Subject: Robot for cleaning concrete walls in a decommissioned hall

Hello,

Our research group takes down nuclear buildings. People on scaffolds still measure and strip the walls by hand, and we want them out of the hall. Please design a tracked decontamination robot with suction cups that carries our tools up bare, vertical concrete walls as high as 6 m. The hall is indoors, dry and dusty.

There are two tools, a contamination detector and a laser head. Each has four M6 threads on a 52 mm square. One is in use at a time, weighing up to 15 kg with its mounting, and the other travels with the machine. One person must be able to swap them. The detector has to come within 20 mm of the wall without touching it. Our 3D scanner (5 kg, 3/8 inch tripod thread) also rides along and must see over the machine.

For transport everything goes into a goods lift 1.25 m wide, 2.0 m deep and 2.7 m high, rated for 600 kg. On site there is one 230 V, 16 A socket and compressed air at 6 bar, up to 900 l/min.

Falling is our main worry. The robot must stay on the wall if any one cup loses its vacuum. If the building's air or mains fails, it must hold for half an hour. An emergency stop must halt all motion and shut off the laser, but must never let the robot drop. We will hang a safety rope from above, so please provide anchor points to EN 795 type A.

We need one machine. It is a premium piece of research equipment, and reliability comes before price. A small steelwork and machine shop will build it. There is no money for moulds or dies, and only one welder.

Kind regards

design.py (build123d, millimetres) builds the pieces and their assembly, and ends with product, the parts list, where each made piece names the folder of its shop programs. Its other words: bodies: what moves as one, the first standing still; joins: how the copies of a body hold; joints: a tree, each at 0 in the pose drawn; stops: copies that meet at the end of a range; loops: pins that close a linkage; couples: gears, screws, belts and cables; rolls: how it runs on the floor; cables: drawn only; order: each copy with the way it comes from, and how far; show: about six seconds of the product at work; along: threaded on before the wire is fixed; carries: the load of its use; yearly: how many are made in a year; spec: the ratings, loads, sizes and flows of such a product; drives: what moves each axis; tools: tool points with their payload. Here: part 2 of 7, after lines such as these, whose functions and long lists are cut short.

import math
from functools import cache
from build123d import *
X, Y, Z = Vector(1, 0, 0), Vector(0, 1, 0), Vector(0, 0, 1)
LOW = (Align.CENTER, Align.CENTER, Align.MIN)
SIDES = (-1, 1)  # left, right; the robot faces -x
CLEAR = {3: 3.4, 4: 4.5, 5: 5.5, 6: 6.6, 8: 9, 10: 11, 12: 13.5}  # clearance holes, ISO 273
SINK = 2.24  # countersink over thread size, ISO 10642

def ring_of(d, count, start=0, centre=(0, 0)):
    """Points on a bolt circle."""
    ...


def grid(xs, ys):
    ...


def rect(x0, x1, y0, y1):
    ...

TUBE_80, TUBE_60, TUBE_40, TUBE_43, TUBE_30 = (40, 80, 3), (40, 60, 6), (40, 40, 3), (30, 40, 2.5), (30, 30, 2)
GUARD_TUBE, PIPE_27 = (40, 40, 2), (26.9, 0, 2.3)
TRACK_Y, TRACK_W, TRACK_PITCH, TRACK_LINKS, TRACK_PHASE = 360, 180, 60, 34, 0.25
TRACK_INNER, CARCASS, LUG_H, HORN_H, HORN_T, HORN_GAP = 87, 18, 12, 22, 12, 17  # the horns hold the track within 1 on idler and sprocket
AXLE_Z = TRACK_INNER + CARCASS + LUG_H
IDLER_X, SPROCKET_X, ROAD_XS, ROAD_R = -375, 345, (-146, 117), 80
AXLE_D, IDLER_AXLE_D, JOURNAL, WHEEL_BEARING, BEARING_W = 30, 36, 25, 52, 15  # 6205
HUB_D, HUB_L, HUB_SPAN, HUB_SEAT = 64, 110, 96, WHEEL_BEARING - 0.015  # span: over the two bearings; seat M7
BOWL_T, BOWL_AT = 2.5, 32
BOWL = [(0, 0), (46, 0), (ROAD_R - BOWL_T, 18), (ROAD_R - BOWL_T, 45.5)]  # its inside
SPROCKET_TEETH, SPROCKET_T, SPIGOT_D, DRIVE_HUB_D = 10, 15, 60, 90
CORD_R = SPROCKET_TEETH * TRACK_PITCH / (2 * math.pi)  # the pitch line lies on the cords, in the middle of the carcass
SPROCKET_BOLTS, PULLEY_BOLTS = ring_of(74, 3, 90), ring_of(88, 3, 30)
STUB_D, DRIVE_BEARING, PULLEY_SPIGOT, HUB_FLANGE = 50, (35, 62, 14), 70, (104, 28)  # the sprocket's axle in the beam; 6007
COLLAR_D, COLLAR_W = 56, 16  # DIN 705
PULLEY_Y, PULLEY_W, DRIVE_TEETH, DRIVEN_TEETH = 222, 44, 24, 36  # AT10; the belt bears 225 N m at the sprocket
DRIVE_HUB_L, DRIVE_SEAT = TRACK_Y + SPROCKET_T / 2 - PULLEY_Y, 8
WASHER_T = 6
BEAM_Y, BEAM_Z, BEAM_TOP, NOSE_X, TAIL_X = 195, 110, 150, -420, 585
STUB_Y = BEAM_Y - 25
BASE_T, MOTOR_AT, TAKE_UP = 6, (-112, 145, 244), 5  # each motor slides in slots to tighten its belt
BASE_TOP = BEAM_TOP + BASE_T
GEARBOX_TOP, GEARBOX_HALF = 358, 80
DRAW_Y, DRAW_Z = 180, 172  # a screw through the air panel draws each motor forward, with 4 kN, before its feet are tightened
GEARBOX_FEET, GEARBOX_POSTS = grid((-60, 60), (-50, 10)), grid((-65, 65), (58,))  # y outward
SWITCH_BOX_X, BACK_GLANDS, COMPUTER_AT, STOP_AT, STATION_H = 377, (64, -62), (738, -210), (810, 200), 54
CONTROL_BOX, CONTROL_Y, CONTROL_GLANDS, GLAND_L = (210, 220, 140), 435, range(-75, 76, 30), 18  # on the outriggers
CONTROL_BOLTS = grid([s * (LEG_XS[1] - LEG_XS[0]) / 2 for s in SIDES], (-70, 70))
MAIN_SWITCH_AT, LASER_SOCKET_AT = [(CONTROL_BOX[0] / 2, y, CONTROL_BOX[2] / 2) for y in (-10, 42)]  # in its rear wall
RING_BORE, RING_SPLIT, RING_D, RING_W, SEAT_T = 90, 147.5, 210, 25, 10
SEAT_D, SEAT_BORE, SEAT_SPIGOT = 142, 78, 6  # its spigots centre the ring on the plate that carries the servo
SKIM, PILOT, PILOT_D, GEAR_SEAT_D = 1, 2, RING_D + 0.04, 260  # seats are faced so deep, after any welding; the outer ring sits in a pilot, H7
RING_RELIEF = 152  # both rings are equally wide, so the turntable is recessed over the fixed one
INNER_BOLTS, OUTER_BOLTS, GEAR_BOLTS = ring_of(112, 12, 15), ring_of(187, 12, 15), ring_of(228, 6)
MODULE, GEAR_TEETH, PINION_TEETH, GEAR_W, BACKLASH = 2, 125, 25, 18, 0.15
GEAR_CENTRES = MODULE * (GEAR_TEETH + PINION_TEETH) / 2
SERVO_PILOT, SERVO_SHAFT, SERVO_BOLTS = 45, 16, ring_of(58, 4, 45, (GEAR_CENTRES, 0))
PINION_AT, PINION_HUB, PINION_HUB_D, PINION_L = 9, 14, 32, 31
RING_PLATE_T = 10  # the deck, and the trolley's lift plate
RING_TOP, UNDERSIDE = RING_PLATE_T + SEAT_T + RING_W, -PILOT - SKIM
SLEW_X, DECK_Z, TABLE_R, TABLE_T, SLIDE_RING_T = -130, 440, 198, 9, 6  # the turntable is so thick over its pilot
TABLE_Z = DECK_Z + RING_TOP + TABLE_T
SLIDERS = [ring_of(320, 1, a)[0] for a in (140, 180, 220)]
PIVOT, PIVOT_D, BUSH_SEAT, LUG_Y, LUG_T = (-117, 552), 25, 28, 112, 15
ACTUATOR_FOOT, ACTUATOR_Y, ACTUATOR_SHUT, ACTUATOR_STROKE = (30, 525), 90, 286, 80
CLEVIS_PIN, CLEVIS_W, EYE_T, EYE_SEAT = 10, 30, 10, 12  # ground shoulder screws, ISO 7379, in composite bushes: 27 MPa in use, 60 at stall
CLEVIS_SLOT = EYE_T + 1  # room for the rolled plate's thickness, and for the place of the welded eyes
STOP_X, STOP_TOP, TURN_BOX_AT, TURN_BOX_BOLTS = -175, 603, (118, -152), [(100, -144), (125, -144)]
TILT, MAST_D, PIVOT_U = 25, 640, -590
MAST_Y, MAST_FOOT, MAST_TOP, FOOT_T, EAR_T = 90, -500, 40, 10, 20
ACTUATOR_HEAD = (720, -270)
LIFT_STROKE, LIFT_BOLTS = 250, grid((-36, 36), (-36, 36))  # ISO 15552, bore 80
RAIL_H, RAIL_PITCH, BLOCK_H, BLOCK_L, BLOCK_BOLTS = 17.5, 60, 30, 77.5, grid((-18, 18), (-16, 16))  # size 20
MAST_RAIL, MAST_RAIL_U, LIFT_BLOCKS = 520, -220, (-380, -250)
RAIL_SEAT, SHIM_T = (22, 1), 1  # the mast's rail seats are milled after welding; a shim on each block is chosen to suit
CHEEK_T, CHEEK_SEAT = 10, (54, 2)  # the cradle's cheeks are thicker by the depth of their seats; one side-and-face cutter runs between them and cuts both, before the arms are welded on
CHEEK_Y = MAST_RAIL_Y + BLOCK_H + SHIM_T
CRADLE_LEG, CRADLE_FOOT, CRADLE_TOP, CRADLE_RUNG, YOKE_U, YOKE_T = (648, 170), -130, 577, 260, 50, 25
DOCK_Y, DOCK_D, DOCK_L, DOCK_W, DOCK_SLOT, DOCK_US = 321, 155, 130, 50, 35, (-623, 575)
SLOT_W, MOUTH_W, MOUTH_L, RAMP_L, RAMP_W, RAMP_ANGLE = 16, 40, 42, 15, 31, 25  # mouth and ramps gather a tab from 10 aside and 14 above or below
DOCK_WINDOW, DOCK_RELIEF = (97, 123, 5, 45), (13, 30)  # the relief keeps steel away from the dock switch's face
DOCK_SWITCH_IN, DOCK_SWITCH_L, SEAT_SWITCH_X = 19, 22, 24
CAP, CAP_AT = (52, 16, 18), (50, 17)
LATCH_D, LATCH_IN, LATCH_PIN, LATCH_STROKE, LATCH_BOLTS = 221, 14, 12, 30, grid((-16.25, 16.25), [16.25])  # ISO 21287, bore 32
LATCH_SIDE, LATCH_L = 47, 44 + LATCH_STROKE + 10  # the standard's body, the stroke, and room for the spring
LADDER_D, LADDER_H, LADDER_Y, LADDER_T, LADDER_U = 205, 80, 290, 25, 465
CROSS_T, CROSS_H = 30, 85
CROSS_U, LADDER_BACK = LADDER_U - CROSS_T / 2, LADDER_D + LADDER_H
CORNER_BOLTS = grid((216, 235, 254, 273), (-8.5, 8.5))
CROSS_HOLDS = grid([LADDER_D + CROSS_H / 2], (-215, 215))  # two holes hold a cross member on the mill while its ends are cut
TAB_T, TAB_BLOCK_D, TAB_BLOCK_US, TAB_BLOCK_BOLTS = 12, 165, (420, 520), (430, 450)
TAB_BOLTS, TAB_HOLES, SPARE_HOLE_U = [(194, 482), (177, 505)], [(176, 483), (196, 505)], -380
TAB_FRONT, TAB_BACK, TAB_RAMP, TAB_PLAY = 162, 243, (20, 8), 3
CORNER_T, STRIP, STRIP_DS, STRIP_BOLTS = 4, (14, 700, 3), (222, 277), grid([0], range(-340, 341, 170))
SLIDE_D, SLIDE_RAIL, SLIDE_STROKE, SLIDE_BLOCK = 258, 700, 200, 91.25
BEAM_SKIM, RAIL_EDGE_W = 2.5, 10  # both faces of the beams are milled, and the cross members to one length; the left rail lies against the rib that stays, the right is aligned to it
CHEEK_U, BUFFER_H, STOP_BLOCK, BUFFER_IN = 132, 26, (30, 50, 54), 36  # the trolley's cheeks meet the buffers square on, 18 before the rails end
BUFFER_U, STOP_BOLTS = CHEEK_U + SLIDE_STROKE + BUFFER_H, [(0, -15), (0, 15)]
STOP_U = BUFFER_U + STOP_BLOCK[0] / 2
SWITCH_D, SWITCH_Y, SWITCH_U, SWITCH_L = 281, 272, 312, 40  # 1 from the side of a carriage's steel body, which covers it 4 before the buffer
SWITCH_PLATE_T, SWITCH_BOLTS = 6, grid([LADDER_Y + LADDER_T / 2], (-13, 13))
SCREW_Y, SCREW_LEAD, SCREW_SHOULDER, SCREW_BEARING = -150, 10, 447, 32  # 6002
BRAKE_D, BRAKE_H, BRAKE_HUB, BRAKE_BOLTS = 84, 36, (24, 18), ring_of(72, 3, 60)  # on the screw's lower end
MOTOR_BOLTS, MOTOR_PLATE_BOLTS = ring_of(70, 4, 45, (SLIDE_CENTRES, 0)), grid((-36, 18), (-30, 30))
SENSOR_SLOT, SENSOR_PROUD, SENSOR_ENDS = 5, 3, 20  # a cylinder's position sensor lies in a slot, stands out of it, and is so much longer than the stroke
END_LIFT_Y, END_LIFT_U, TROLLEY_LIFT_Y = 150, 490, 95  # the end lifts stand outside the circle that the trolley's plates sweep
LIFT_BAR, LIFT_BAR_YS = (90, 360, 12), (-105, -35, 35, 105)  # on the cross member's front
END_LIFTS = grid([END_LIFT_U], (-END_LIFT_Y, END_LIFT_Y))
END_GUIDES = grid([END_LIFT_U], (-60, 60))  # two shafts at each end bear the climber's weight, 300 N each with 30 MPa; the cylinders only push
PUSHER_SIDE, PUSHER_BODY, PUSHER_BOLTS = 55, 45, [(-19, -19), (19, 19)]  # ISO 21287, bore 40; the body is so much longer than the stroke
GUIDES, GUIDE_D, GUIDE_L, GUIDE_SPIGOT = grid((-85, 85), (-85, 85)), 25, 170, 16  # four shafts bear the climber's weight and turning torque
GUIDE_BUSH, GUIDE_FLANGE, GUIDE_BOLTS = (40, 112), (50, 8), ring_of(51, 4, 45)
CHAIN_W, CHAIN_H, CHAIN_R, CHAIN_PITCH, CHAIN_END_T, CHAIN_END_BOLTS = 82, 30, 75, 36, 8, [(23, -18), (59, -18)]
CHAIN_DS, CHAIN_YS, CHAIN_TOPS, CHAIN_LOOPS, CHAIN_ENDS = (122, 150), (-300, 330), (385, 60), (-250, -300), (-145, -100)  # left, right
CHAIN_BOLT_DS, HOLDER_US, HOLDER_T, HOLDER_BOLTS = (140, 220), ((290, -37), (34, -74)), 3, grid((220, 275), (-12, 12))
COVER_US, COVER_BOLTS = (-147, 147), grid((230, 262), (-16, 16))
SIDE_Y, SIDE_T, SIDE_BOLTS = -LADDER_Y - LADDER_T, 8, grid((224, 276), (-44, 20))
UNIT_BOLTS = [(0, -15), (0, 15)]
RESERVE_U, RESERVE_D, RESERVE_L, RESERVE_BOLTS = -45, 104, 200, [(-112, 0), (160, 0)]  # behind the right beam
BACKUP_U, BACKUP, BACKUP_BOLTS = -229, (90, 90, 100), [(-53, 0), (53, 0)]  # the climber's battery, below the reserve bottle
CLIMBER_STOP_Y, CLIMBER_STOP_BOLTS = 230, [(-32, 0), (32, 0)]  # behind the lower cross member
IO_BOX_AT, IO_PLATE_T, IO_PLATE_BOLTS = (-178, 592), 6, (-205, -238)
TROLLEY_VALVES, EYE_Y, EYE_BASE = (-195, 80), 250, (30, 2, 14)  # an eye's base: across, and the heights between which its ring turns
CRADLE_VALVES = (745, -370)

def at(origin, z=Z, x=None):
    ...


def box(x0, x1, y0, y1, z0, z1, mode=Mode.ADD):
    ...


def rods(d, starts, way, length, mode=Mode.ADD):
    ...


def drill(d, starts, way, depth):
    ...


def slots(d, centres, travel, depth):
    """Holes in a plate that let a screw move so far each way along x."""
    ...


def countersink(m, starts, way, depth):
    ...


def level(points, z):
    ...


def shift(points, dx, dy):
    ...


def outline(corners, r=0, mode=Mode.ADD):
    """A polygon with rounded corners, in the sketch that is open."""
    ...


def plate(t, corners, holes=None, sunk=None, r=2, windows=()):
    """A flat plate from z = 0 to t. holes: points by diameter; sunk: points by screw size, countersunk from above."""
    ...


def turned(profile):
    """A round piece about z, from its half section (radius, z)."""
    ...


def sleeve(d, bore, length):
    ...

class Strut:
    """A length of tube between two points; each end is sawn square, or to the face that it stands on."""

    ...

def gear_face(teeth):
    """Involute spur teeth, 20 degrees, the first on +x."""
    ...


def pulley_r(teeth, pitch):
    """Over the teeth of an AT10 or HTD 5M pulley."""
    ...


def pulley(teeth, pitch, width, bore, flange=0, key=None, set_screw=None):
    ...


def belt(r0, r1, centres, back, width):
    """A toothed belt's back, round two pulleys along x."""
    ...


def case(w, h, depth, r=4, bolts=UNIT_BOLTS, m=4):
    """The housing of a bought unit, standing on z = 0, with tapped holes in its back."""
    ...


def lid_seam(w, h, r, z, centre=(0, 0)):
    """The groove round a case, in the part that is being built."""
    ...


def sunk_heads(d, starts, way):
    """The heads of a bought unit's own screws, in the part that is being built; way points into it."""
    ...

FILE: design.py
def make_switch_box():  # z points from its front into the carrier, y is up
    with BuildPart() as p:
        with BuildSketch():
            outline(rect(-89, 89, -113, 18), 6)
        extrude(amount=63)
        box(-85, 85, -109, 14, 4, 59, Mode.SUBTRACT)
        rods(16, [(x, 0, 4) for x in (-70, 70)], Z, 14)
        box(-75, 30, -103, -24, 0, 4, Mode.SUBTRACT)
        box(50, 51, -113, 18, 0, 1, Mode.SUBTRACT)  # the lid's seams and screws
        lid_seam(178, 131, 6, 14, (0, -47.5))
        sunk_heads(5, level(grid((-83, 83), (-107, 12)), 0), Z)
        for starts, way in (([(85, y, 30) for y in (-90, -60, -30)], X), ([(-85, y, 30) for y in (-90, -60, -30)], -X), ([(x, -50, 59) for x in BACK_GLANDS], Z)):  # glands
            rods(20, starts, way, 18)
            drill(10, starts, way, 18)
        drill(6, [(x, 0, 0) for x in (-70, 70)], Z, 14)
    return p.part


def make_switch_window():  # the devices' fronts stand in it
    with BuildPart() as p:
        with BuildSketch():
            outline(rect(-79, 34, -107, -21), 6)
        extrude(amount=-16)
        box(-75, 30, -103, -24, -12, 0, Mode.SUBTRACT)
        with BuildSketch(Plane.XY.offset(-16)):  # the pane lies back in its frame
            outline(rect(-70, 25, -98, -30), 4)
        extrude(amount=1.5, mode=Mode.SUBTRACT)
    return p.part


def make_switch_gear():  # breaker and two contactors to DIN 43880, and terminals, on a 35 mm rail between the glands
    with BuildPart() as p:
        box(-48, 54, -65, -30, 52, 59)
        for x0, x1 in ((-43, -7.5), (-7, 10.5), (11, 28.5)):
            box(x0, x1, -90, -5, 8, 52)
            box(x0, x1, -70, -25, -10, 8)
        box(30, 52, -75, -20, 12, 52)
    return p.part


def make_control_box():  # its glands point to -y
    w, deep, high = CONTROL_BOX
    with BuildPart() as p:
        add(case(w, deep, high, 6, bolts=[]))
        add(plate(4, rect(-w / 2 - 20, w / 2 + 20, -90, 90), {CLEAR[6]: CONTROL_BOLTS}, r=6))
        lid_seam(w, deep, 6, high - 25)
        rods(20, [(x, -deep / 2, high / 2) for x in CONTROL_GLANDS], -Y, GLAND_L)
        rods(20, [LASER_SOCKET_AT], X, GLAND_L)
        x, y, z = MAIN_SWITCH_AT
        box(x, x + 8, y - 24, y + 24, z - 24, z + 24)  # the main switch: plate, hub and handle
        rods(30, [MAIN_SWITCH_AT], X, 16)
        box(x, x + 30, y - 5, y + 5, z - 20, z + 20)
    return p.part


def make_computer():  # hangs under the stand's top
    with BuildPart() as p:
        add(case(210, 138, 100))
        with Locations(*[(x, 0, 100) for x in range(-30, 71, 20)]):
            Box(8, 130, 24)
    return p.part


def make_computer_front():
    with BuildPart() as p:
        box(-108, -105, -65, 65, 4, 96)
        with Locations(*[(-108, y, z) for y, z in grid((-42, -14, 14, 42), (34, 66))]):  # sockets
            Box(3, 17, 14, mode=Mode.SUBTRACT)
    return p.part


def make_stop_station():
    return case(68, 68, STATION_H, 8)


def make_stop_button():
    return turned([(0, 0), (14, 0), (14, 16), (20, 18), (20, 26), (12, 31), (0, 32)])


def make_climber_stop():
    with BuildPart() as p:
        add(case(50, 50, STATION_H, 6, bolts=[]))
        add(plate(4, rect(-39, 39, -10, 10), {CLEAR[4]: CLIMBER_STOP_BOLTS}))
    return p.part


# ---- Running gear. Round pieces have z along their axle, pointing outward.

def track_places(phase):
    """A place at each link: x along the band, z outward from its back."""
    span, r, out = SPROCKET_X - IDLER_X, CORD_R, []
    for k in range(TRACK_LINKS):
        s = ((k + phase) / TRACK_LINKS * (2 * span + 2 * math.pi * r) + math.pi * r / 2) % (2 * span + 2 * math.pi * r)
        half, s = divmod(s, span + math.pi * r)
        turn = min(s / r, math.pi) - math.pi / 2
        normal = Vector(math.cos(turn), math.sin(turn), 0)
        point = Vector(span / 2 - max(s - math.pi * r, 0), 0, 0) + normal * (TRACK_INNER + CARCASS)
        out.append(Pos(span / 2, 0, 0) * Rot(0, 0, 180 * half) * at(point, normal, Z.cross(normal)))
    return out


def make_track():
    span = SPROCKET_X - IDLER_X
    with BuildPart() as lug:
        with BuildSketch(Plane.XY.offset(-3)):
            outline([(-13, 14), (1, 14), (1, 42), (13, 54), (13, 88), (-1, 88), (-1, 60), (-13, 48)])
        extrude(amount=LUG_H + 3, taper=8)
    with BuildPart() as horn:
        with BuildSketch(Plane.XZ):
            outline([(-14, 3 - CARCASS), (14, 3 - CARCASS), (7, -CARCASS - HORN_H), (-7, -CARCASS - HORN_H)])
        extrude(amount=HORN_T / 2, both=True)
    with BuildPart() as p:
        with BuildSketch():
            with Locations((span / 2, 0)):
                SlotCenterToCenter(span, 2 * (TRACK_INNER + CARCASS))
                SlotCenterToCenter(span, 2 * TRACK_INNER, mode=Mode.SUBTRACT)
        extrude(amount=TRACK_W / 2, both=True)
        links = track_places(TRACK_PHASE + 0.5)
        add([k * lug.part for k in links] + [k * Rot(0, 0, 180) * lug.part for k in links] + [k * Pos(0, s * (HORN_GAP + HORN_T) / 2, 0) * horn.part for k in links for s in SIDES])
        with Locations(*track_places(TRACK_PHASE)):  # windows for the sprocket
            Box(26, HORN_GAP - 0.4, 2 * CARCASS + 6, mode=Mode.SUBTRACT)
    return p.part


def axle(steps, end):
    """From inside the side beam out to the end of the last journal. steps: each diameter before that, and the y at which it ends."""
    corners, z = [(0, 0)], 0
    for d, y in [*steps, (JOURNAL, end - 0.5)]:
        corners += [(d / 2, z), (d / 2, y - STUB_Y - 0.5), (d / 2 - 0.5, y - STUB_Y)]
        z = y - STUB_Y
    with BuildPart() as p:
        add(turned(corners + [(0, z)]))
        drill(8, [(0, 0, z)], -Z, 24)
    return p.part


def make_road_axle():
    return axle([(AXLE_D, TRACK_Y - HUB_SPAN / 2)], TRACK_Y + HUB_SPAN / 2)


def make_sprocket_axle():
    bore, _, width = DRIVE_BEARING
    shoulder, end = PULLEY_Y + DRIVE_SEAT, PULLEY_Y + DRIVE_HUB_L
    return axle([(STUB_D, PULLEY_Y), (bore + 7, shoulder), (bore, shoulder + width + 10), (bore - 2, end - BEARING_W)], end)


def make_idler_axle():
    shoulder, end = TRACK_Y - HUB_SPAN / 2, TRACK_Y + HUB_SPAN / 2 - 0.5
    half = [(IDLER_AXLE_D / 2, shoulder - 9), (AXLE_D / 2, shoulder - 6), (AXLE_D / 2, shoulder), (JOURNAL / 2, shoulder), (JOURNAL / 2, end - 1), (JOURNAL / 2 - 1, end), (0, end)]
    with BuildPart() as p:
        add(turned([(r, -z) for r, z in half[::-1]] + half))
        for s in SIDES:
            drill(8, [(0, 0, s * end)], -s * Z, 24)
        drill(10, [(-IDLER_AXLE_D / 2, 0, s * BEAM_Y) for s in SIDES], X, IDLER_AXLE_D)  # for the tension screws
    return p.part


def make_wheel_hub():  # its inside
    r, seat, end, floor = HUB_D / 2, HUB_SEAT / 2, HUB_L / 2, HUB_SPAN / 2 - BEARING_W
    half = [(r, end - 1), (r - 1, end), (seat + 0.5, end), (seat, end - 0.5), (seat, floor), (23, floor)]
    return turned(half + [(x, -z) for x, z in half[::-1]])


def bowl_line():
    return FilletPolyline(*BOWL, radius=6).wire()


def make_wheel_bowl():
    with BuildPart() as p:
        with BuildSketch(Plane.XZ):
            with BuildLine():
                offset(bowl_line(), BOWL_T, side=Side.RIGHT)
            make_face()
            outline(rect(-1, HUB_D / 2 + 0.1, -10, 10), mode=Mode.SUBTRACT)
        revolve(axis=Axis.Z)
    return p.part


def spoked(rim, hub, count, spoke, start):
    """Cuts the windows between the spokes of a wheel, in the sketch that is open."""
    with BuildSketch() as s:
        Circle(rim)
        Circle(hub, mode=Mode.SUBTRACT)
        with PolarLocations(rim / 2 + 1, count, start):
            Rectangle(rim, spoke, mode=Mode.SUBTRACT)
        fillet(s.vertices(), 8)
    add(s.sketch, mode=Mode.SUBTRACT)


def make_idler_disc():
    with BuildPart() as p:
        with BuildSketch():
            Circle(TRACK_INNER)
            Circle(HUB_D / 2 + 0.15, mode=Mode.SUBTRACT)
            spoked(TRACK_INNER - 16, HUB_D / 2 + 16, 4, 18, 50)
        extrude(amount=15)
    return p.part


def make_hub_cap():
    r = WHEEL_BEARING / 2
    return turned([(r - 3, -6), (r - 0.5, -6), (r + 0.04, -5), (r + 0.04, 0), (r + 3, 0), (r + 3, 3), (r - 3, 7), (0, 7), (0, 3), (r - 3, 3)])


def make_wheel_spacer():
    return sleeve(32, 26, HUB_SPAN - 2 * BEARING_W)


def make_axle_collar():
    with BuildPart() as p:
        add(sleeve(COLLAR_D, IDLER_AXLE_D + 0.04, COLLAR_W))
        drill(8, [(0, 0, COLLAR_W / 2)], X, COLLAR_D)
    return p.part


def make_end_washer():
    return turned([(CLEAR[8] / 2, 0), (16, 0), (16, WASHER_T - 1), (15, WASHER_T), (SINK * 4, WASHER_T), (CLEAR[8] / 2, WASHER_T - SINK * 4 + CLEAR[8] / 2)])


def make_sprocket_hub():  # its inside
    seat, spigot, r, end = HUB_SEAT / 2, SPIGOT_D / 2 - 0.03, DRIVE_HUB_D / 2, DRIVE_HUB_L
    big_seat, big_spigot, floor = (DRIVE_BEARING[1] - 0.015) / 2, PULLEY_SPIGOT / 2 - 0.03, DRIVE_SEAT + DRIVE_BEARING[2]
    flange, neck = HUB_FLANGE[0] / 2, PULLEY_W + HUB_FLANGE[1]
    with BuildPart() as p:
        add(turned([(big_seat + 0.5, 0), (big_spigot - 0.5, 0), (big_spigot, 0.5), (big_spigot, PULLEY_W), (flange, PULLEY_W), (flange, neck), (r, neck), (r, end - SPROCKET_T), (spigot, end - SPROCKET_T),
                    (spigot, end - 0.5), (spigot - 0.5, end), (seat + 0.5, end), (seat, end - 0.5), (seat, end - BEARING_W), (23, end - BEARING_W), (23, floor + 3), (big_seat - 3, floor + 3), (big_seat - 3, floor), (big_seat, floor), (big_seat, 0.5)]))
        drill(8, level(SPROCKET_BOLTS, end - SPROCKET_T), -Z, 22)
        drill(8, level(PULLEY_BOLTS, PULLEY_W), Z, 22)
    return p.part


def make_sprocket():
    with BuildPart() as p:
        with BuildSketch():
            Circle(TRACK_INNER)
            with PolarLocations(TRACK_INNER - 3, SPROCKET_TEETH, 360 * TRACK_PHASE / SPROCKET_TEETH):
                outline([(0, -11.5), (15, -4), (15, 4), (0, 11.5)])  # the teeth reach past the inserts and the cords
            Circle(SPIGOT_D / 2 + 0.15, mode=Mode.SUBTRACT)
            spoked(TRACK_INNER - 16, 47, 3, 24, 90)
        extrude(amount=SPROCKET_T)
        drill(CLEAR[8], level(SPROCKET_BOLTS, 0), Z, SPROCKET_T)
    return p.part


def make_hub_pulley():
    with BuildPart() as p:
        add(pulley(DRIVEN_TEETH, 10, PULLEY_W, PULLEY_SPIGOT))
        drill(CLEAR[8], level(PULLEY_BOLTS, 0), Z, PULLEY_W)
        drill(14, level(PULLEY_BOLTS, 0), Z, 20)
    return p.part


def make_motor_pulley():
    with BuildPart() as p:
        add(pulley(DRIVE_TEETH, 10, PULLEY_W, JOURNAL, 1.5, key=8))
        drill(34, [(0, 0, PULLEY_W)], -Z, WASHER_T)  # the end washer lies flush, clear of the track
    return p.part


BELT_RUN = Vector(SPROCKET_X - MOTOR_AT[0], 0, AXLE_Z - MOTOR_AT[2])


def make_track_belt():
    return belt(pulley_r(DRIVE_TEETH, 10), pulley_r(DRIVEN_TEETH, 10), BELT_RUN.length, 2.5, 40)


MOTOR_FEET = [(x, s * y, BASE_TOP - MOTOR_AT[2]) for s in SIDES for x, y in GEARBOX_FEET]
MOTOR_HEADS = [(x, s * y, GEARBOX_TOP - MOTOR_AT[2]) for s in SIDES for x, y in GEARBOX_POSTS]
MOTOR_DRAWS = [(-GEARBOX_HALF, s * (DRAW_Y - MOTOR_AT[1]), DRAW_Z - MOTOR_AT[2]) for s in SIDES]


def make_track_motor():  # a bought unit
    """Helical-bevel gear motor; the origin is in the middle of the output shaft."""
    axis_z = 18
    with BuildPart() as p:
        box(-GEARBOX_HALF, GEARBOX_HALF, -68, 68, BASE_TOP - MOTOR_AT[2], GEARBOX_TOP - MOTOR_AT[2])
        fillet(p.edges().filter_by(Axis.Y), 10)
        rods(124, [(0, -72, 0)], Y, 144)
        rods(90, [(0, -75, 0)], Y, 150)
        for d, start, length in ((116, 80, 80), (146, 160, 14), (124, 174, 216), (146, 390, 115)):  # adapter, flange, stator, fan cowl
            rods(d, [(start, 0, axis_z)], X, length)
        fillet(p.edges().group_by(Axis.X)[-1], 14)
        with BuildSketch(Plane.YZ.offset(174)):  # cooling fins
            with Locations((0, axis_z)), PolarLocations(64, 28):
                Rectangle(14, 4)
        extrude(amount=216)
        with BuildSketch(Plane.YZ.offset(80)):  # ribs
            with Locations((0, axis_z)), PolarLocations(59, 12, 15):
                Rectangle(12, 9)
        extrude(amount=60)
        box(215, 380, -55, 55, 70, 125)
        box(205, 355, -70, 70, 125, 222)  # inverter
        with Locations(*[(375, y, 175) for y in range(-66, 67, 12)]):
            Box(40, 4, 86)
        box(355, 395, -62, 62, 132, 218)
        box(245, 320, -72, 72, 163, 207)  # cable glands on their plates
        rods(22, [(x, -88, 185) for x in (265, 300)], Y, 176)
        for s in SIDES:  # the screws of the gearbox's covers, the inverter's and the plates'
            for d, y, points in ((12, 68, grid((-62, 62), (-62, 62))), (6, 70, grid((213, 347), (133, 214))), (3, 72, grid((250, 315), (168, 202)))):
                sunk_heads(d, [(x, s * y, z) for x, z in points], -s * Y)
        drill(30.2, [(0, -75, 0)], Y, 150)
        drill(10, MOTOR_FEET, Z, 20)
        drill(10, MOTOR_HEADS, -Z, 24)
        drill(10, MOTOR_DRAWS, X, 26)
    return p.part


def make_track_motor_shaft():
    shoulder, journal = PULLEY_Y - MOTOR_AT[1], PULLEY_W - WASHER_T - 0.5
    with BuildPart() as p:
        rods(30, [(0, 0, -70)], Z, 70 + shoulder)
        rods(JOURNAL, [(0, 0, shoulder)], Z, journal)
        box(0, JOURNAL / 2 + 3, -4, 4, shoulder + 3, shoulder + 35)  # key, DIN 6885
        drill(8, [(0, 0, shoulder + journal)], -Z, 20)
    return p.part


# ---- Slewing ring and gear stage. z runs from the back of the plate that carries the motor

def make_slewing_inner_ring():
    r = RING_SPLIT / 2
    with BuildPart() as p:
        add(turned([(RING_BORE / 2, 0), (r - 0.25, 0), (r - 0.25, 5.5), (r + 6.9, 12.5), (r - 0.25, 19.5), (r - 0.25, RING_W), (RING_BORE / 2, RING_W)]))
        drill(8, level(INNER_BOLTS, 0), Z, RING_W)
    return p.part


def make_slewing_outer_ring():
    r = RING_SPLIT / 2
    with BuildPart() as p:
        add(turned([(r + 0.25, 0), (RING_D / 2, 0), (RING_D / 2, RING_W), (r + 0.25, RING_W), (r + 0.25, 19.2), (r + 7.05, 12.5), (r + 0.25, 5.8)]))
        drill(CLEAR[8], level(OUTER_BOLTS, 0), Z, RING_W)
        drill(14, level(OUTER_BOLTS, 0), Z, 8.6)
    return p.part


def make_ring_seat():
    """z = 0 lies on the faced seat of its plate; both spigots are g6."""
    bore, spigot, r, high = SEAT_BORE / 2, RING_BORE / 2 - 0.02, SEAT_D / 2, SEAT_T + SKIM
    half = [(bore, -SEAT_SPIGOT), (spigot - 1, -SEAT_SPIGOT), (spigot, 1 - SEAT_SPIGOT), (spigot, 0), (r, 0)]
    with BuildPart() as p:
        add(turned(half + [(x, high - z) for x, z in half[::-1]]))
        drill(CLEAR[8], level(INNER_BOLTS, 0), Z, high)
    return p.part


def make_ring_gear():
    with BuildPart() as p:
        extrude(gear_face(GEAR_TEETH), amount=GEAR_W)
        Hole(PILOT_D / 2)
        drill(6, level(GEAR_BOLTS, 0), Z, GEAR_W)
    return p.part

def make_pinion():
    with BuildPart() as p:
        extrude(Pos(0, 0, PINION_HUB) * gear_face(PINION_TEETH), amount=PINION_L - PINION_HUB)
        Cylinder(PINION_HUB_D / 2, PINION_HUB, align=LOW)
        Hole(SERVO_SHAFT / 2)
        box(0, SERVO_SHAFT / 2 + 2.3, -2.5, 2.5, 0, PINION_L, Mode.SUBTRACT)  # keyway, DIN 6885
        drill(5, [(-PINION_HUB_D / 2, 0, PINION_HUB / 2)], X, 10)
    return p.part


def make_gear_servo():
    with BuildPart() as p:
        rods(70, [(0, 0, 0)], -Z, 85)
        Cylinder(SERVO_PILOT / 2 - 0.02, 3, align=LOW)
        with BuildSketch(Plane.XY.offset(-85)):
            RectangleRounded(60, 60, 8)
        extrude(amount=-105)
        rods(16, [(30, 0, z) for z in (-150, -175)], X, 14)  # power and encoder plugs
        drill(20.2, [(0, 0, 3)], -Z, 33)
        drill(5, level(shift(SERVO_BOLTS, -GEAR_CENTRES, 0), 0), -Z, 12)
    return p.part


def make_gear_servo_shaft():
    with BuildPart() as p:
        rods(20, [(0, 0, -29.5)], Z, 29.5 + PINION_AT)
        rods(SERVO_SHAFT - 0.04, [(0, 0, PINION_AT)], Z, PINION_L - 1)
        box(0, SERVO_SHAFT / 2 + 2, -2.47, 2.47, PINION_AT + 2, PINION_AT + 28)
    return p.part


def ring_plate_holes(floor=0):
    """The holes for ring, hoses and servo, in the plate that is being built. floor: what stays under the ring's bore."""
    drill(CLEAR[8], level(INNER_BOLTS, 0), Z, RING_PLATE_T)
    drill(RING_BORE, [(0, 0, floor)], Z, RING_PLATE_T - floor)
    drill(SEAT_D + 4, [(0, 0, RING_PLATE_T)], -Z, SKIM)
    drill(SERVO_PILOT, [(GEAR_CENTRES, 0, 0)], Z, RING_PLATE_T)
    drill(CLEAR[5], level(SERVO_BOLTS, 0), Z, RING_PLATE_T)


def ring_disc(r, bore, t):
    """A disc that the outer ring carries: z = 0 is the floor of the ring's pilot, and the gear's seat is faced round it."""
    with BuildPart() as p:
        rods(2 * r, [(0, 0, UNDERSIDE)], Z, t - UNDERSIDE)
        Hole(bore / 2)
        drill(GEAR_SEAT_D, [(0, 0, UNDERSIDE)], Z, SKIM)
        drill(PILOT_D, [(0, 0, UNDERSIDE)], Z, -UNDERSIDE)
        drill(8, level(OUTER_BOLTS, 0), Z, t)
        drill(CLEAR[6], level(GEAR_BOLTS, UNDERSIDE), Z, t - UNDERSIDE)
    return p.part


# ---- Turntable; these pieces have the slew axis as their origin

DECK_POSTS = [(MOTOR_AT[0] + x, s * (MOTOR_AT[1] + y)) for s in SIDES for x, y in GEARBOX_POSTS]
DECK_HOLDS, SLIDE_RING_HOLDS = grid([-100], (-55, 55)), ring_of(320, 4, 45)  # they hold deck and slide ring on the mill


def make_deck():
    with BuildPart() as p:
        with BuildSketch():
            outline(rect(-116, 155, -245, 245), 3)
            Circle(192)
            for s in SIDES:  # lightening windows
                outline(rect(-25, 65, s * 80, s * 126), 10, Mode.SUBTRACT)
        extrude(amount=RING_PLATE_T)
        ring_plate_holes()
        drill(CLEAR[6], level(DECK_HOLDS, 0), Z, RING_PLATE_T)
        slots(CLEAR[10], shift(DECK_POSTS, -SLEW_X, 0), TAKE_UP, RING_PLATE_T)
    return p.part


def make_deck_post():
    return sleeve(28, 12, DECK_Z - GEARBOX_TOP)


def make_slide_ring():
    with BuildPart() as p:
        with BuildSketch():
            Circle(186)
            Circle(134, mode=Mode.SUBTRACT)
            outline(rect(0, 200, -42, 42), mode=Mode.SUBTRACT)
        extrude(amount=SLIDE_RING_T)
        drill(CLEAR[6], level(SLIDE_RING_HOLDS, 0), Z, SLIDE_RING_T)
    return p.part


SLIDER_H = RING_TOP + UNDERSIDE - RING_PLATE_T - SLIDE_RING_T - 0.6  # the sliders stand clear, and catch the turntable under a knock


def make_slider():
    with BuildPart() as p:
        add(turned([(0, 0), (22, 0), (23, 1), (23, SLIDER_H), (0, SLIDER_H)]))
        drill(8, [(0, 0, SLIDER_H)], -Z, 22)
    return p.part


def make_turntable():
    with BuildPart() as p:
        add(ring_disc(TABLE_R, 50, TABLE_T))
        drill(RING_RELIEF, [(0, 0, 0)], Z, SKIM)
        drill(CLEAR[8], level(SLIDERS, UNDERSIDE), Z, TABLE_T - UNDERSIDE)
        countersink(4, level(TURN_BOX_BOLTS, UNDERSIDE), Z, TABLE_T - UNDERSIDE)  # flush, as the pinion passes under them
    return p.part


def lug(r, high, spread, t, bore):
    """An ear round the origin, standing on y = -high."""
    lean = math.atan2(spread, high) - math.asin(r / math.hypot(spread, high))
    with BuildPart() as p:
        with BuildSketch():
            with BuildLine():
                x, y = r * math.cos(lean), r * math.sin(lean)
                Polyline((-x, y), (-spread, -high), (spread, -high), (x, y))
                ThreePointArc((x, y), (0, r), (-x, y))
            make_face()
            Circle(bore / 2, mode=Mode.SUBTRACT)
        extrude(amount=t)
    return p.part


def make_pivot_lug():
    return lug(38, PIVOT[1] - TABLE_Z, 75, LUG_T, PIVOT_D)


def make_actuator_foot():
    return lug(12, ACTUATOR_FOOT[1] - TABLE_Z, 15, EYE_T, EYE_SEAT)


def make_stop_post():
    high = STOP_TOP - TABLE_Z
    with BuildPart() as p:
        add(turned([(0, 4.33), (2.5, 0), (15, 0), (15, high - 12), (22, high - 12), (22, high - 1), (21, high), (0, high)]))  # centre hole in the foot
        drill(12, [(0, 0, high)], -Z, 32)
    return p.part


def make_pivot_shaft():
    half, r = LUG_Y + LUG_T, PIVOT_D / 2 - 0.02  # f7
    with BuildPart() as p:
        add(turned([(0, 0.5 - half), (r - 1, 0.5 - half), (r, 1.5 - half), (r, half), (16, half), (16, half + 5), (15, half + 6), (0, half + 6)]))
        drill(8, [(0, 0, 0.5 - half)], Z, 24)
    return p.part


def make_pivot_bush():
    r = BUSH_SEAT / 2 + 0.03  # it is pressed in
    return turned([(PIVOT_D / 2 + 0.02, 1.5 - 21.5), (r, 1.5 - 21.5), (r, 0), (17.5, 0), (17.5, 1.5), (PIVOT_D / 2 + 0.02, 1.5)])


def make_turntable_box():
    with BuildPart() as p:
        add(case(60, 40, 95, bolts=shift(TURN_BOX_BOLTS, -TURN_BOX_AT[0], -TURN_BOX_AT[1])))
        lid_seam(60, 40, 4, 82)
    return p.part


def make_actuator_bush():  # it is pressed in
    return sleeve(EYE_SEAT + 0.06, CLEVIS_PIN + 0.04, EYE_T)


# The actuators' shoulder screws
ACTUATOR_BOLT_D = 10  # shoulder diameter, h8
ACTUATOR_BOLT_L = 30  # shoulder length, +0.25 / 0
ACTUATOR_BOLT_M = 8  # thread, major diameter
ACTUATOR_BOLT_PITCH = 1.25  # thread pitch
ACTUATOR_BOLT_B = 13  # thread length below the shoulder, neck included
ACTUATOR_BOLT_NECK = 6.25  # neck diameter between thread and shoulder
ACTUATOR_BOLT_NECKW = 2.8  # neck length, without thread
ACTUATOR_BOLT_RELIEF = 2  # grinding relief under the head, where the shoulder doesn't guide
ACTUATOR_BOLT_HEAD = 16  # head diameter
ACTUATOR_BOLT_K = 7  # head height
ACTUATOR_BOLT_HEX = 5  # hexagon socket, across flats
ACTUATOR_BOLT_SOCKET = 4.2  # socket depth


def make_actuator_bolt_screw():
    down = (Align.CENTER, Align.CENTER, Align.MAX)
    with BuildPart() as screw:
        with Locations((0, 0, ACTUATOR_BOLT_L + ACTUATOR_BOLT_K)):
            Cylinder(ACTUATOR_BOLT_HEAD / 2, ACTUATOR_BOLT_K, align=down)
        chamfer(screw.edges().group_by(Axis.Z)[-1], 0.04 * ACTUATOR_BOLT_HEAD)
        with BuildSketch(Plane.XY.offset(ACTUATOR_BOLT_L + ACTUATOR_BOLT_K)):
            RegularPolygon(ACTUATOR_BOLT_HEX / 2, 6, major_radius=False)
        extrude(amount=-ACTUATOR_BOLT_SOCKET, mode=Mode.SUBTRACT)
        with Locations((0, 0, ACTUATOR_BOLT_L)):
            Cylinder(0.47 * ACTUATOR_BOLT_D, ACTUATOR_BOLT_RELIEF, align=down)
        with Locations((0, 0, ACTUATOR_BOLT_L - ACTUATOR_BOLT_RELIEF)):
            Cylinder(ACTUATOR_BOLT_D / 2, ACTUATOR_BOLT_L - ACTUATOR_BOLT_RELIEF, align=down)  # the ground shoulder
        chamfer(screw.edges().group_by(Axis.Z)[0], 0.03 * ACTUATOR_BOLT_D)
        Cylinder(ACTUATOR_BOLT_NECK / 2, ACTUATOR_BOLT_NECKW, align=down)
        with Locations((0, 0, -ACTUATOR_BOLT_NECKW)):
            Cylinder(ACTUATOR_BOLT_M / 2, ACTUATOR_BOLT_B - ACTUATOR_BOLT_NECKW, align=down)  # the thread, at its major diameter
        chamfer(screw.edges().group_by(Axis.Z)[0], 0.6 * ACTUATOR_BOLT_PITCH)
    return screw.part


def clevis(r, reach, throat):
    """A fork round the origin, in the part that is being built; its root lies at z = reach, its slot ends at z = throat."""
    box(-r, r, -CLEVIS_W / 2, CLEVIS_W / 2, 0, reach)
    rods(2 * r, [(0, -CLEVIS_W / 2, 0)], Y, CLEVIS_W)
    box(-r, r, -CLEVIS_SLOT / 2, CLEVIS_SLOT / 2, -math.copysign(r, throat), throat, Mode.SUBTRACT)
    drill(CLEVIS_PIN + 0.04, [(0, -CLEVIS_W / 2, 0)], Y, CLEVIS_W)


def make_actuator_housing():  # the rear pin is the origin, the motor lies at -x
    with BuildPart() as p:
        with BuildSketch(Plane.XY.offset(18)):
            with Locations((-23, 0)):
                SlotCenterToCenter(46, 52)
        extrude(amount=45)
        clevis(14, 18, 14)
        rods(38, [(0, 0, 63)], Z, ACTUATOR_SHUT - 85)
        rods(42, [(-46, 0, 63)], Z, 92)
        drill(25.3, [(0, 0, 61)], Z, ACTUATOR_SHUT)
    return p.part


def make_actuator_rod():  # the front pin is the origin
    with BuildPart() as p:
        rods(25, [(0, 0, -21)], -Z, ACTUATOR_SHUT - 84)
        clevis(12.5, -21, -16)
    return p.part


# ---- Tilt mast and cradle, laid out in the cradle's frame

def rail_holes(length):
    count = int((length - 14) // RAIL_PITCH) + 1
    return [RAIL_PITCH * (k - (count - 1) / 2) for k in range(count)]


LEG_D, LEG_SIDE = CRADLE_LEG
DOCK_BACK, ARM_US = DOCK_D + DOCK_L, (DOCK_US[0] - DOCK_W / 2, DOCK_US[1] + DOCK_W / 2)
ELBOW_D = 365
MAST_TUBE = Strut(TUBE_60, (MAST_D, -MAST_Y, MAST_FOOT), (MAST_D, -MAST_Y, MAST_TOP))
CRADLE_LEG_TUBE = Strut(TUBE_40, (LEG_D, -LEG_SIDE, CRADLE_FOOT), (LEG_D, -LEG_SIDE, CRADLE_TOP - 20))
CRADLE_RIB = Strut(TUBE_43, (LEG_D - 40, 5 - LEG_SIDE, CRADLE_FOOT), (LEG_D - 40, 5 - LEG_SIDE, 300))
CRADLE_HEAD = Strut(TUBE_40, (LEG_D, -LEG_SIDE - 20, CRADLE_TOP), (LEG_D, LEG_SIDE + 20, CRADLE_TOP), width_along=X)
CRADLE_RUNG_TUBE = Strut(TUBE_40, (LEG_D, 20 - LEG_SIDE, CRADLE_RUNG), (LEG_D, LEG_SIDE - 20, CRADLE_RUNG), width_along=X)
ARM_ROOT = Vector(LEG_D, -360, ARM_US[0])
ARM_WAY = (ARM_ROOT - Vector(DOCK_BACK, -DOCK_Y, ARM_US[0])).normalized()
LOWER_ARM = Strut(TUBE_40, (DOCK_BACK, -DOCK_Y, ARM_US[0]), ARM_ROOT + ARM_WAY * 28, X)
LOWER_BRACE = Strut(TUBE_40, (LEG_D, -CHEEK_Y - CHEEK_T, -445), ARM_ROOT + (0, 8, 20), Y, Z)
FORK_BAR = Strut(TUBE_40, (DOCK_D + 20, DOCK_W / 2 - DOCK_Y, ARM_US[0]), (DOCK_D + 20, DOCK_Y - DOCK_W / 2, ARM_US[0]), width_along=X)
UPPER_ARM = Strut(TUBE_40, (DOCK_BACK, -DOCK_Y, ARM_US[1]), (ELBOW_D - 20, -DOCK_Y, ARM_US[1]))
ELBOW = Strut(TUBE_40, (ELBOW_D, -375, ARM_US[1]), (ELBOW_D, -275, ARM_US[1]), width_along=X)
UPPER_BRACES = [Strut(TUBE_40, (ELBOW_D + 20, s * 305, ARM_US[1]), (LEG_D - 20, s * (LEG_SIDE - 5), CRADLE_TOP), X, X) for s in SIDES]


def make_mast_tube():
    with BuildPart() as p:
        add(MAST_TUBE.make((5, [(MAST_D, -MAST_Y - 20, MAST_RAIL_U + u) for u in rail_holes(MAST_RAIL)], Y, 8)))
        box(-20, RAIL_SEAT[1] - 20, -RAIL_SEAT[0] / 2, RAIL_SEAT[0] / 2, 0, MAST_TUBE.length, Mode.SUBTRACT)
    return p.part


def make_mast_foot():
    return plate(FOOT_T, rect(-72, 52, -112, 112), {CLEAR[10]: LIFT_BOLTS, 46: [(0, 0)]})


def make_mast_ear():
    return lug(30, MAST_FOOT - FOOT_T - PIVOT_U, 42, EAR_T, BUSH_SEAT)


def make_mast_tie():
    return plate(6, rect(-104, 104, -22, 22), {CLEAR[4]: UNIT_BOLTS})


def make_actuator_ear():
    return lug(12, ACTUATOR_HEAD[0] - MAST_D - 30, 20, EYE_T, EYE_SEAT)


def make_inclinometer():
    return case(60, 44, 26)


def rail_section(play):
    half = [(10 + play, -play), (10 + play, 8), (7.3 + play, 10), (7.3 + play, 12), (10 + play, 14), (10 + play, RAIL_H + play)]
    return half + [(-y, z) for y, z in half[::-1]]


def rail(length):
    """Profile rail, size 20, along x."""
    with BuildPart() as p:
        with BuildSketch(Plane.YZ):
            outline(rail_section(0))
        extrude(amount=length / 2, both=True)
        with Locations(*[(x, 0, RAIL_H) for x in rail_holes(length)]):
            CounterBoreHole(3, 4.75, 8.5)
    return p.part


def make_mast_rail():
    return rail(MAST_RAIL)


def make_slide_rail():
    return rail(SLIDE_RAIL)


def make_rail_block():
    with BuildPart() as p:
        box(-25.25, 25.25, -22, 22, 4.6, BLOCK_H)
        box(-BLOCK_L / 2, BLOCK_L / 2, -21, 21, 4.6, BLOCK_H - 1.5)  # end caps with wipers
        with BuildSketch(Plane.YZ):
            outline(rail_section(0.1))
        extrude(amount=BLOCK_L, both=True, mode=Mode.SUBTRACT)
        drill(5, level(BLOCK_BOLTS, BLOCK_H), -Z, 7)
    return p.part


def make_block_shim():
    return plate(SHIM_T, rect(-25, 25, -22, 22), {CLEAR[5]: BLOCK_BOLTS})


def make_lift_cylinder():
    length = 128 + LIFT_STROKE
    with BuildPart() as p:
        for z, side, high in ((0, 94, 43), (43, 88, length - 86), (length - 43, 94, 43)):
            with BuildSketch(Plane.XY.offset(z)):
                RectangleRounded(side, side, 9)
                if side < 94:  # sensor slots
                    with PolarLocations(44, 4), Locations((0, -16), (0, 16)):
                        Rectangle(8, 6, mode=Mode.SUBTRACT)
            extrude(amount=high)
        rods(45, [(0, 0, -4)], Z, length + 38)
        drill(25.2, [(0, 0, 40)], Z, length)
        drill(10, level(LIFT_BOLTS, 0), Z, 18)
        transmitter(LIFT_STROKE, Pos(40, 16, 54))
    return p.part


def make_lift_rod():
    with BuildPart() as p:
        rods(25, [(0, 0, 40.5)], Z, YOKE_U - MAST_FOOT - 40.5)
        drill(12, [(0, 0, YOKE_U - MAST_FOOT)], -Z, 24)
    return p.part


def slot_sensor(stroke, proud=0):
    """A magnetic sensor that reads a cylinder's piston; it lies along z in a slot whose floor is x = 0."""
    with BuildPart(mode=Mode.PRIVATE) as p:
        box(0, SENSOR_SLOT + proud, -SENSOR_SLOT / 2, SENSOR_SLOT / 2, 0, stroke + SENSOR_ENDS)
    return p.part


def transmitter(stroke, place):
    """The position transmitter that a cylinder is sold with, in the part that is being built."""
    add(place * slot_sensor(stroke, SENSOR_PROUD))


def make_cradle_cheek():
    """z = 0 is its outer face."""
    wide, deep = CHEEK_SEAT
    with BuildPart() as p:
        add(plate(CHEEK_T + deep, rect(-490, -100, -50, 50), {CLEAR[5]: [q for u in LIFT_BLOCKS for q in shift(BLOCK_BOLTS, u, 0)]}))
        box(-490, -100, -wide / 2, wide / 2, CHEEK_T, CHEEK_T + deep, Mode.SUBTRACT)
    return p.part


def make_cradle_yoke():
    return plate(YOKE_T, rect(-30, 30, 20 - LEG_SIDE, LEG_SIDE - 20), {CLEAR[12]: [(0, 0)]}, r=0)


def make_valve_bracket():
    return plate(6, rect(MAST_D + 50 - CRADLE_VALVES[0], 48, -42, 42), {CLEAR[4]: UNIT_BOLTS}, r=0)


def make_cradle_leg():
    return CRADLE_LEG_TUBE.make()


def make_cradle_rib():
    return CRADLE_RIB.make()


def make_cradle_head():
    return CRADLE_HEAD.make()


def make_cradle_rung():
    return CRADLE_RUNG_TUBE.make()


def make_lower_arm():
    return LOWER_ARM.make()


def make_lower_brace():
    return LOWER_BRACE.make()


def make_fork_bar():
    return FORK_BAR.make()


def make_upper_arm():
    return UPPER_ARM.make()


def make_elbow():
    return ELBOW.make()


def make_left_upper_brace():
    return UPPER_BRACES[0].make()


def make_right_upper_brace():
    return UPPER_BRACES[1].make()


LATCH_X, SLOT_END = LATCH_D - DOCK_D, TAB_BACK - DOCK_D + 0.5  # pushed home, the tabs leave the pins free in their eyes
RAMP = Plane(Pos(RAMP_L, 0, DOCK_SLOT) * Rot(0, RAMP_ANGLE, 0))


def milled(corners):
    """An outline with the corners that a 12 mm end mill leaves."""
    with BuildSketch(mode=Mode.PRIVATE) as s:
        outline(corners, 6.4)
    return s.sketch


def dock_pockets():
    """The slot, its mouth, and the relief at its end."""
    side = lambda x: (MOUTH_W - (MOUTH_W - SLOT_W) * x / MOUTH_L) / 2
    mouth = [(x, s * side(x)) for x, s in ((-10, -1), (MOUTH_L + 3, -1), (MOUTH_L + 3, 1), (-10, 1))]
    long, wide = DOCK_RELIEF
    return [milled(corners) for corners in (rect(-16, SLOT_END, -SLOT_W / 2, SLOT_W / 2), mouth, rect(SLOT_END - long, SLOT_END, -wide / 2, wide / 2))]


def dock_ramp():
    return RAMP * milled(rect(-RAMP_L - 10, 7, -RAMP_W / 2, RAMP_W / 2))


def make_dock_block():
    """The slot opens toward the wall (-x) and toward the climber (-z)."""
    with BuildPart() as p:
        box(0, DOCK_L, -DOCK_W / 2, DOCK_W / 2, 0, DOCK_W)
        for pocket in dock_pockets():
            extrude(pocket, amount=DOCK_SLOT, mode=Mode.SUBTRACT)
        extrude(dock_ramp(), amount=-DOCK_SLOT, mode=Mode.SUBTRACT)
        extrude(Plane.XZ * milled(rect(*DOCK_WINDOW)), amount=DOCK_W, both=True, mode=Mode.SUBTRACT)
        drill(LATCH_PIN + 0.2, [(LATCH_X, -DOCK_W / 2, LATCH_IN)], Y, DOCK_W)
        drill(5, [(LATCH_X + x, -DOCK_W / 2, LATCH_IN + z) for x, z in LATCH_BOLTS], Y, DOCK_W)
        drill(8, [(SLOT_END, 0, DOCK_SWITCH_IN)], X, DOCK_WINDOW[0] - SLOT_END)  # for the dock switch
        drill(11, [(DOCK_L, 0, DOCK_SWITCH_IN)], -X, DOCK_L - DOCK_WINDOW[1])  # lets the tap reach it
        drill(12, [(SEAT_SWITCH_X, 0, DOCK_W)], -Z, DOCK_W - DOCK_SLOT)  # for the seat switch
        for z, way in ((0, Z), (DOCK_W, -Z)):
            drill(6, [(CAP_AT[0], s * CAP_AT[1], z) for s in SIDES], way, 13)
    return p.part


def make_dock_cap():
    length, w, high = CAP
    return plate(high, rect(-10, length - 10, -w / 2, w / 2), {CLEAR[6]: [(0, 0)]}, r=0)


def make_latch_cylinder():  # its front face is on z = 0
    bolts = [(x, s * y) for x, y in LATCH_BOLTS for s in SIDES]
    with BuildPart() as p:
        with BuildSketch():
            RectangleRounded(LATCH_SIDE, LATCH_SIDE, 4)
            with Locations((LATCH_SIDE / 2, 0)):
                Rectangle(2 * SENSOR_SLOT, SENSOR_SLOT, mode=Mode.SUBTRACT)
        extrude(amount=-LATCH_L)
        drill(LATCH_PIN + 0.1, [(0, 0, 0)], -Z, 55)
        drill(CLEAR[5], level(bolts, 0), -Z, LATCH_L)
        drill(9.5, level(bolts, -LATCH_L), Z, 5)
    return p.part


def make_latch_pin():  # drawn in, it is 1 clear of the slot
    tip, r = (DOCK_W - SLOT_W) / 2 - 1 + LATCH_STROKE, LATCH_PIN / 2
    return turned([(0, LATCH_STROKE - 55), (r, LATCH_STROKE - 55), (r, tip - 6), (r - 3, tip), (0, tip)])


def make_cable_tie():
    """Round a 40 mm tube and the leads on its +x side."""
    loop = lambda g: [(-20 - g, -20 - g), (20 + g / 2, -20 - g), (27.5 + g, -7), (27.5 + g, 7), (20 + g / 2, 20 + g), (-20 - g, 20 + g)]
    with BuildPart() as p:
        with BuildSketch():
            outline(loop(1.4), 4.2)
            outline(loop(0), 2.9, Mode.SUBTRACT)
        extrude(amount=2.4, both=True)
        box(-26, -20.5, -4, 4, -4, 4)  # the head
    return p.part


STRUT_LEAD = PIPE_27[0] / 2 + 3  # from the strut's axis to the lead under it


def make_strut_tie():
    """Round the strut and the lead at the origin."""
    with BuildPart() as p:
        add(belt(3, PIPE_27[0] / 2, STRUT_LEAD, 1.4, 4.8))
        box(STRUT_LEAD + PIPE_27[0] / 2 + 0.5, STRUT_LEAD + PIPE_27[0] / 2 + 6, -4, 4, -1.6, 6.4)  # the head
    return p.part


def proximity_switch(d, length):
    return turned([(0, 0), (d / 2, 0), (d / 2, length - 4), (d / 3, length - 4), (d / 3, length), (0, length)])


def make_valve_terminal():
    with BuildPart() as p:
        add(case(80, 52, 28, 2))
        with Locations(*[(x, 0, 28) for x in range(-30, 31, 12)]):
            Box(10, 48, 24, align=LOW)
    return p.part


# ---- Climber. Its long bars keep the cradle's origin; pieces that face the wall have x up the ladder and z toward the wall.

RAIL_EDGE = (SLIDE_D - 10 - RAIL_EDGE_W, SLIDE_D - 10)  # the rib's depths, beside a rail of size 20


def beam_holes(s):
    """Diameter, starting points, direction and depth of the holes in the beam on side s."""
    inner, middle, outer = s * LADDER_Y, s * (LADDER_Y + LADDER_T / 2), s * (LADDER_Y + LADDER_T)
    on = lambda y, points: [(d, y, u) for d, u in points]
    holders = grid(CHAIN_BOLT_DS[1:], HOLDER_US[1]) if s > 0 else shift(HOLDER_BOLTS, 0, HOLDER_US[0][0])
    holes = [(5, on(inner, grid([SLIDE_D], rail_holes(SLIDE_RAIL))), s * Y, 17), (8, on(inner, [(SLIDE_D + d, e * STOP_U) for e in SIDES for _, d in STOP_BOLTS]), s * Y, 21),
             (4, on(inner, [q for d in STRIP_DS for q in shift(STRIP_BOLTS, d, 0)]), s * Y, 13), (5, on(outer, holders), -s * Y, 14),
             (8, [(LADDER_D, middle, e * u) for e in SIDES for u in TAB_BLOCK_BOLTS], X, 24)]
    if s > 0:
        return holes + [(5, [(LADDER_BACK, y, e * SWITCH_U + u) for e in SIDES for y, u in SWITCH_BOLTS], -X, 14), (6, [(LADDER_BACK, middle, u) for u, _ in shift(RESERVE_BOLTS, RESERVE_U, 0) + shift(BACKUP_BOLTS, BACKUP_U, 0)], -X, 18)]
    return holes + [(4, on(outer, [q for u in COVER_US for q in shift(COVER_BOLTS, 0, u)]), Y, 13), (6, on(outer, SIDE_BOLTS), Y, 18), (8, [(LADDER_D, middle, SPARE_HOLE_U)], X, 15)]


def ladder_beam(s):
    outer = s * (LADDER_Y + LADDER_T)
    with BuildPart() as p:
        box(LADDER_D, LADDER_D + LADDER_H, s * LADDER_Y, outer, -LADDER_U, LADDER_U)
        if s < 0:
            box(*RAIL_EDGE, -LADDER_Y, BEAM_SKIM - LADDER_Y, -SLIDE_RAIL / 2, SLIDE_RAIL / 2)
        countersink(5, [(d, outer, u - CROSS_U) for d, u in CORNER_BOLTS], -s * Y, LADDER_T)
        drill(CLEAR[5], [(d, outer, u + CROSS_U) for d, u in CORNER_BOLTS], -s * Y, LADDER_T)
        for hole in beam_holes(s):
            drill(*hole)
    return p.part


def make_left_beam():
    return ladder_beam(-1)


def make_right_beam():
    return ladder_beam(1)


def make_corner_plate():
    return plate(CORNER_T, rect(LADDER_D + 1, LADDER_BACK - 2, -17, 17), sunk={5: CORNER_BOLTS})


def make_beam_strip():
    w, length, t = STRIP
    return plate(t, rect(-w / 2, w / 2, -length / 2, length / 2), sunk={4: STRIP_BOLTS}, r=0)


def cross_member(e):
    u = e * CROSS_U
    with BuildPart() as p:
        box(LADDER_D, LADDER_D + CROSS_H, -LADDER_Y, LADDER_Y, u - CROSS_T / 2, u + CROSS_T / 2)
        for s in SIDES:
            drill(5, [(d, s * LADDER_Y, u + v) for d, v in CORNER_BOLTS], -s * Y, 21)
        drill(8, [(LADDER_D, y, u) for y in LIFT_BAR_YS], X, 24)
        drill(CLEAR[6], level(CROSS_HOLDS, u - CROSS_T / 2), Z, CROSS_T)
        if e < 0:  # the floating bearing
            drill(SCREW_BEARING, [(SLIDE_D, SCREW_Y, -LADDER_U)], Z, CROSS_T)
            drill(4, level(shift(BRAKE_BOLTS, SLIDE_D, SCREW_Y), -LADDER_U), Z, 14)
            drill(4, [(LADDER_D + CROSS_H, CLIMBER_STOP_Y + y, u) for y, _ in CLIMBER_STOP_BOLTS], -X, 14)
        else:
            drill(SCREW_BEARING, [(SLIDE_D, SCREW_Y, LADDER_U)], -Z, LADDER_U - SCREW_SHOULDER)
            drill(26, [(SLIDE_D, SCREW_Y, LADDER_U)], -Z, CROSS_T)
            drill(6, level(shift(MOTOR_PLATE_BOLTS, SLIDE_D, SCREW_Y), LADDER_U), -Z, 18)
            drill(CLEAR[12], [(SLIDE_D, s * EYE_Y, LADDER_U) for s in SIDES], -Z, CROSS_T)
            drill(6, [(LADDER_D, y, u) for y in IO_PLATE_BOLTS], X, 20)
    return p.part


def make_lower_cross_member():
    return cross_member(-1)


def make_upper_cross_member():
    return cross_member(1)


END_CYLINDER_BOLTS, REDUCER_BOLTS = [(u + x, v - y) for u, v in END_LIFTS for x, y in PUSHER_BOLTS], shift(UNIT_BOLTS, END_LIFT_U, 0)


def make_lift_bar():  # it faces the wall; z = 0 is its back
    w, length, t = LIFT_BAR
    foot, bushes = LADDER_U - CROSS_T, [q for c in END_GUIDES for q in shift(GUIDE_BOLTS, *c)]
    with BuildPart() as p:
        add(plate(t, rect(foot, foot + w, -length / 2, length / 2), {CLEAR[8]: grid([CROSS_U], LIFT_BAR_YS), GUIDE_D + 3: END_GUIDES, 5: bushes}, r=4))
        countersink(6, level(END_CYLINDER_BOLTS, 0), Z, t)
        countersink(4, level(REDUCER_BOLTS, 0), Z, t)
    return p.part


def make_tab_block():
    with BuildPart() as p:
        add(plate(LADDER_T, rect(TAB_BLOCK_D, LADDER_D, *TAB_BLOCK_US), {8: TAB_BOLTS}, r=0))
        drill(CLEAR[8], [(TAB_BLOCK_D, u, LADDER_T / 2) for u in TAB_BLOCK_BOLTS], X, LADDER_D - TAB_BLOCK_D)
    return p.part


def dock_tab(mouth, play, holes):
    """The lower tabs stand on their slots' floors; the upper ones have play along the ladder."""
    tip, eye = mouth + DOCK_SLOT - play, LATCH_PIN + 1.5
    edge = [(TAB_FRONT, 468), (215, 468), (215, mouth - 8), (TAB_BACK, mouth - 8), (TAB_BACK, tip - TAB_RAMP[1]), (TAB_BACK - TAB_RAMP[0], tip), (TAB_FRONT, tip)]
    with BuildPart() as p:
        add(plate(TAB_T, edge, {CLEAR[6]: TAB_HOLES, **holes}, {8: TAB_BOLTS}, r=3))
        with BuildSketch(Plane.XY):
            with Locations((LATCH_D, mouth + LATCH_IN)):
                SlotCenterToCenter(2 * play, eye, rotation=90) if play else Circle(eye / 2)
        extrude(amount=TAB_T, mode=Mode.SUBTRACT)
        countersink(8, level(TAB_BOLTS, 0), Z, TAB_T)  # either face may lie outward
    return p.part


TAB_STUD = (190, 545)


def make_lower_tab():
    return dock_tab(-DOCK_US[0], 0, {CLEAR[10]: [TAB_STUD]})


def make_upper_tab():
    return dock_tab(DOCK_US[1], TAB_PLAY, {})


def make_eye_bolt():
    d, low, high = EYE_BASE
    return turned([(0, -CROSS_T - 20), (6, -CROSS_T - 20), (6, 0), (d / 2, 0), (d / 2, low), (8, low), (8, high), (10.5, high), (10.5, high + 6), (0, high + 6)])


def make_eye_ring():
    d, low, high = EYE_BASE
    with BuildPart() as p:
        rods(d, [(0, 0, low + 0.1)], Z, high - low - 0.2)
        with Locations(at((0, 0, high + 20), Y)):
            Torus(22, 6)
        drill(16.2, [(0, 0, 0)], Z, high)
        drill(21.4, [(0, 0, high - 0.1)], Z, 12)
    return p.part

def make_buffer():
    return turned([(0, -12), (4, -12), (4, 0), (15, 0), (15, BUFFER_H - 2), (13, BUFFER_H), (0, BUFFER_H)])


def make_stop_block():  # it stands on the beam, x along the ladder
    t, w, high = STOP_BLOCK
    with BuildPart() as p:
        add(plate(high, rect(-t / 2, t / 2, -w / 2, w / 2), {CLEAR[8]: STOP_BOLTS}, r=0))
        drill(8, [(-t / 2, 0, BUFFER_IN)], X, t)
    return p.part


def make_switch_plate():
    return plate(SWITCH_PLATE_T, rect(SWITCH_Y - 13, LADDER_Y + LADDER_T, -22, 22), {12: [(SWITCH_Y, 0)], CLEAR[5]: SWITCH_BOLTS})


def make_beam_cover():
    return plate(3, rect(220, 272, -26, 26), sunk={4: COVER_BOLTS})


def make_chain_holder():
    return plate(HOLDER_T, rect(CHAIN_DS[0] + 2, LADDER_D + LADDER_H, -24, 24), {CLEAR[5]: HOLDER_BOLTS + [(CHAIN_BOLT_DS[0], 0)]}, r=4)


def chain_holes(k):
    return [(-CHAIN_H / 2, u, CHAIN_BOLT_DS[k] - CHAIN_DS[k]) for u in HOLDER_US[k]]
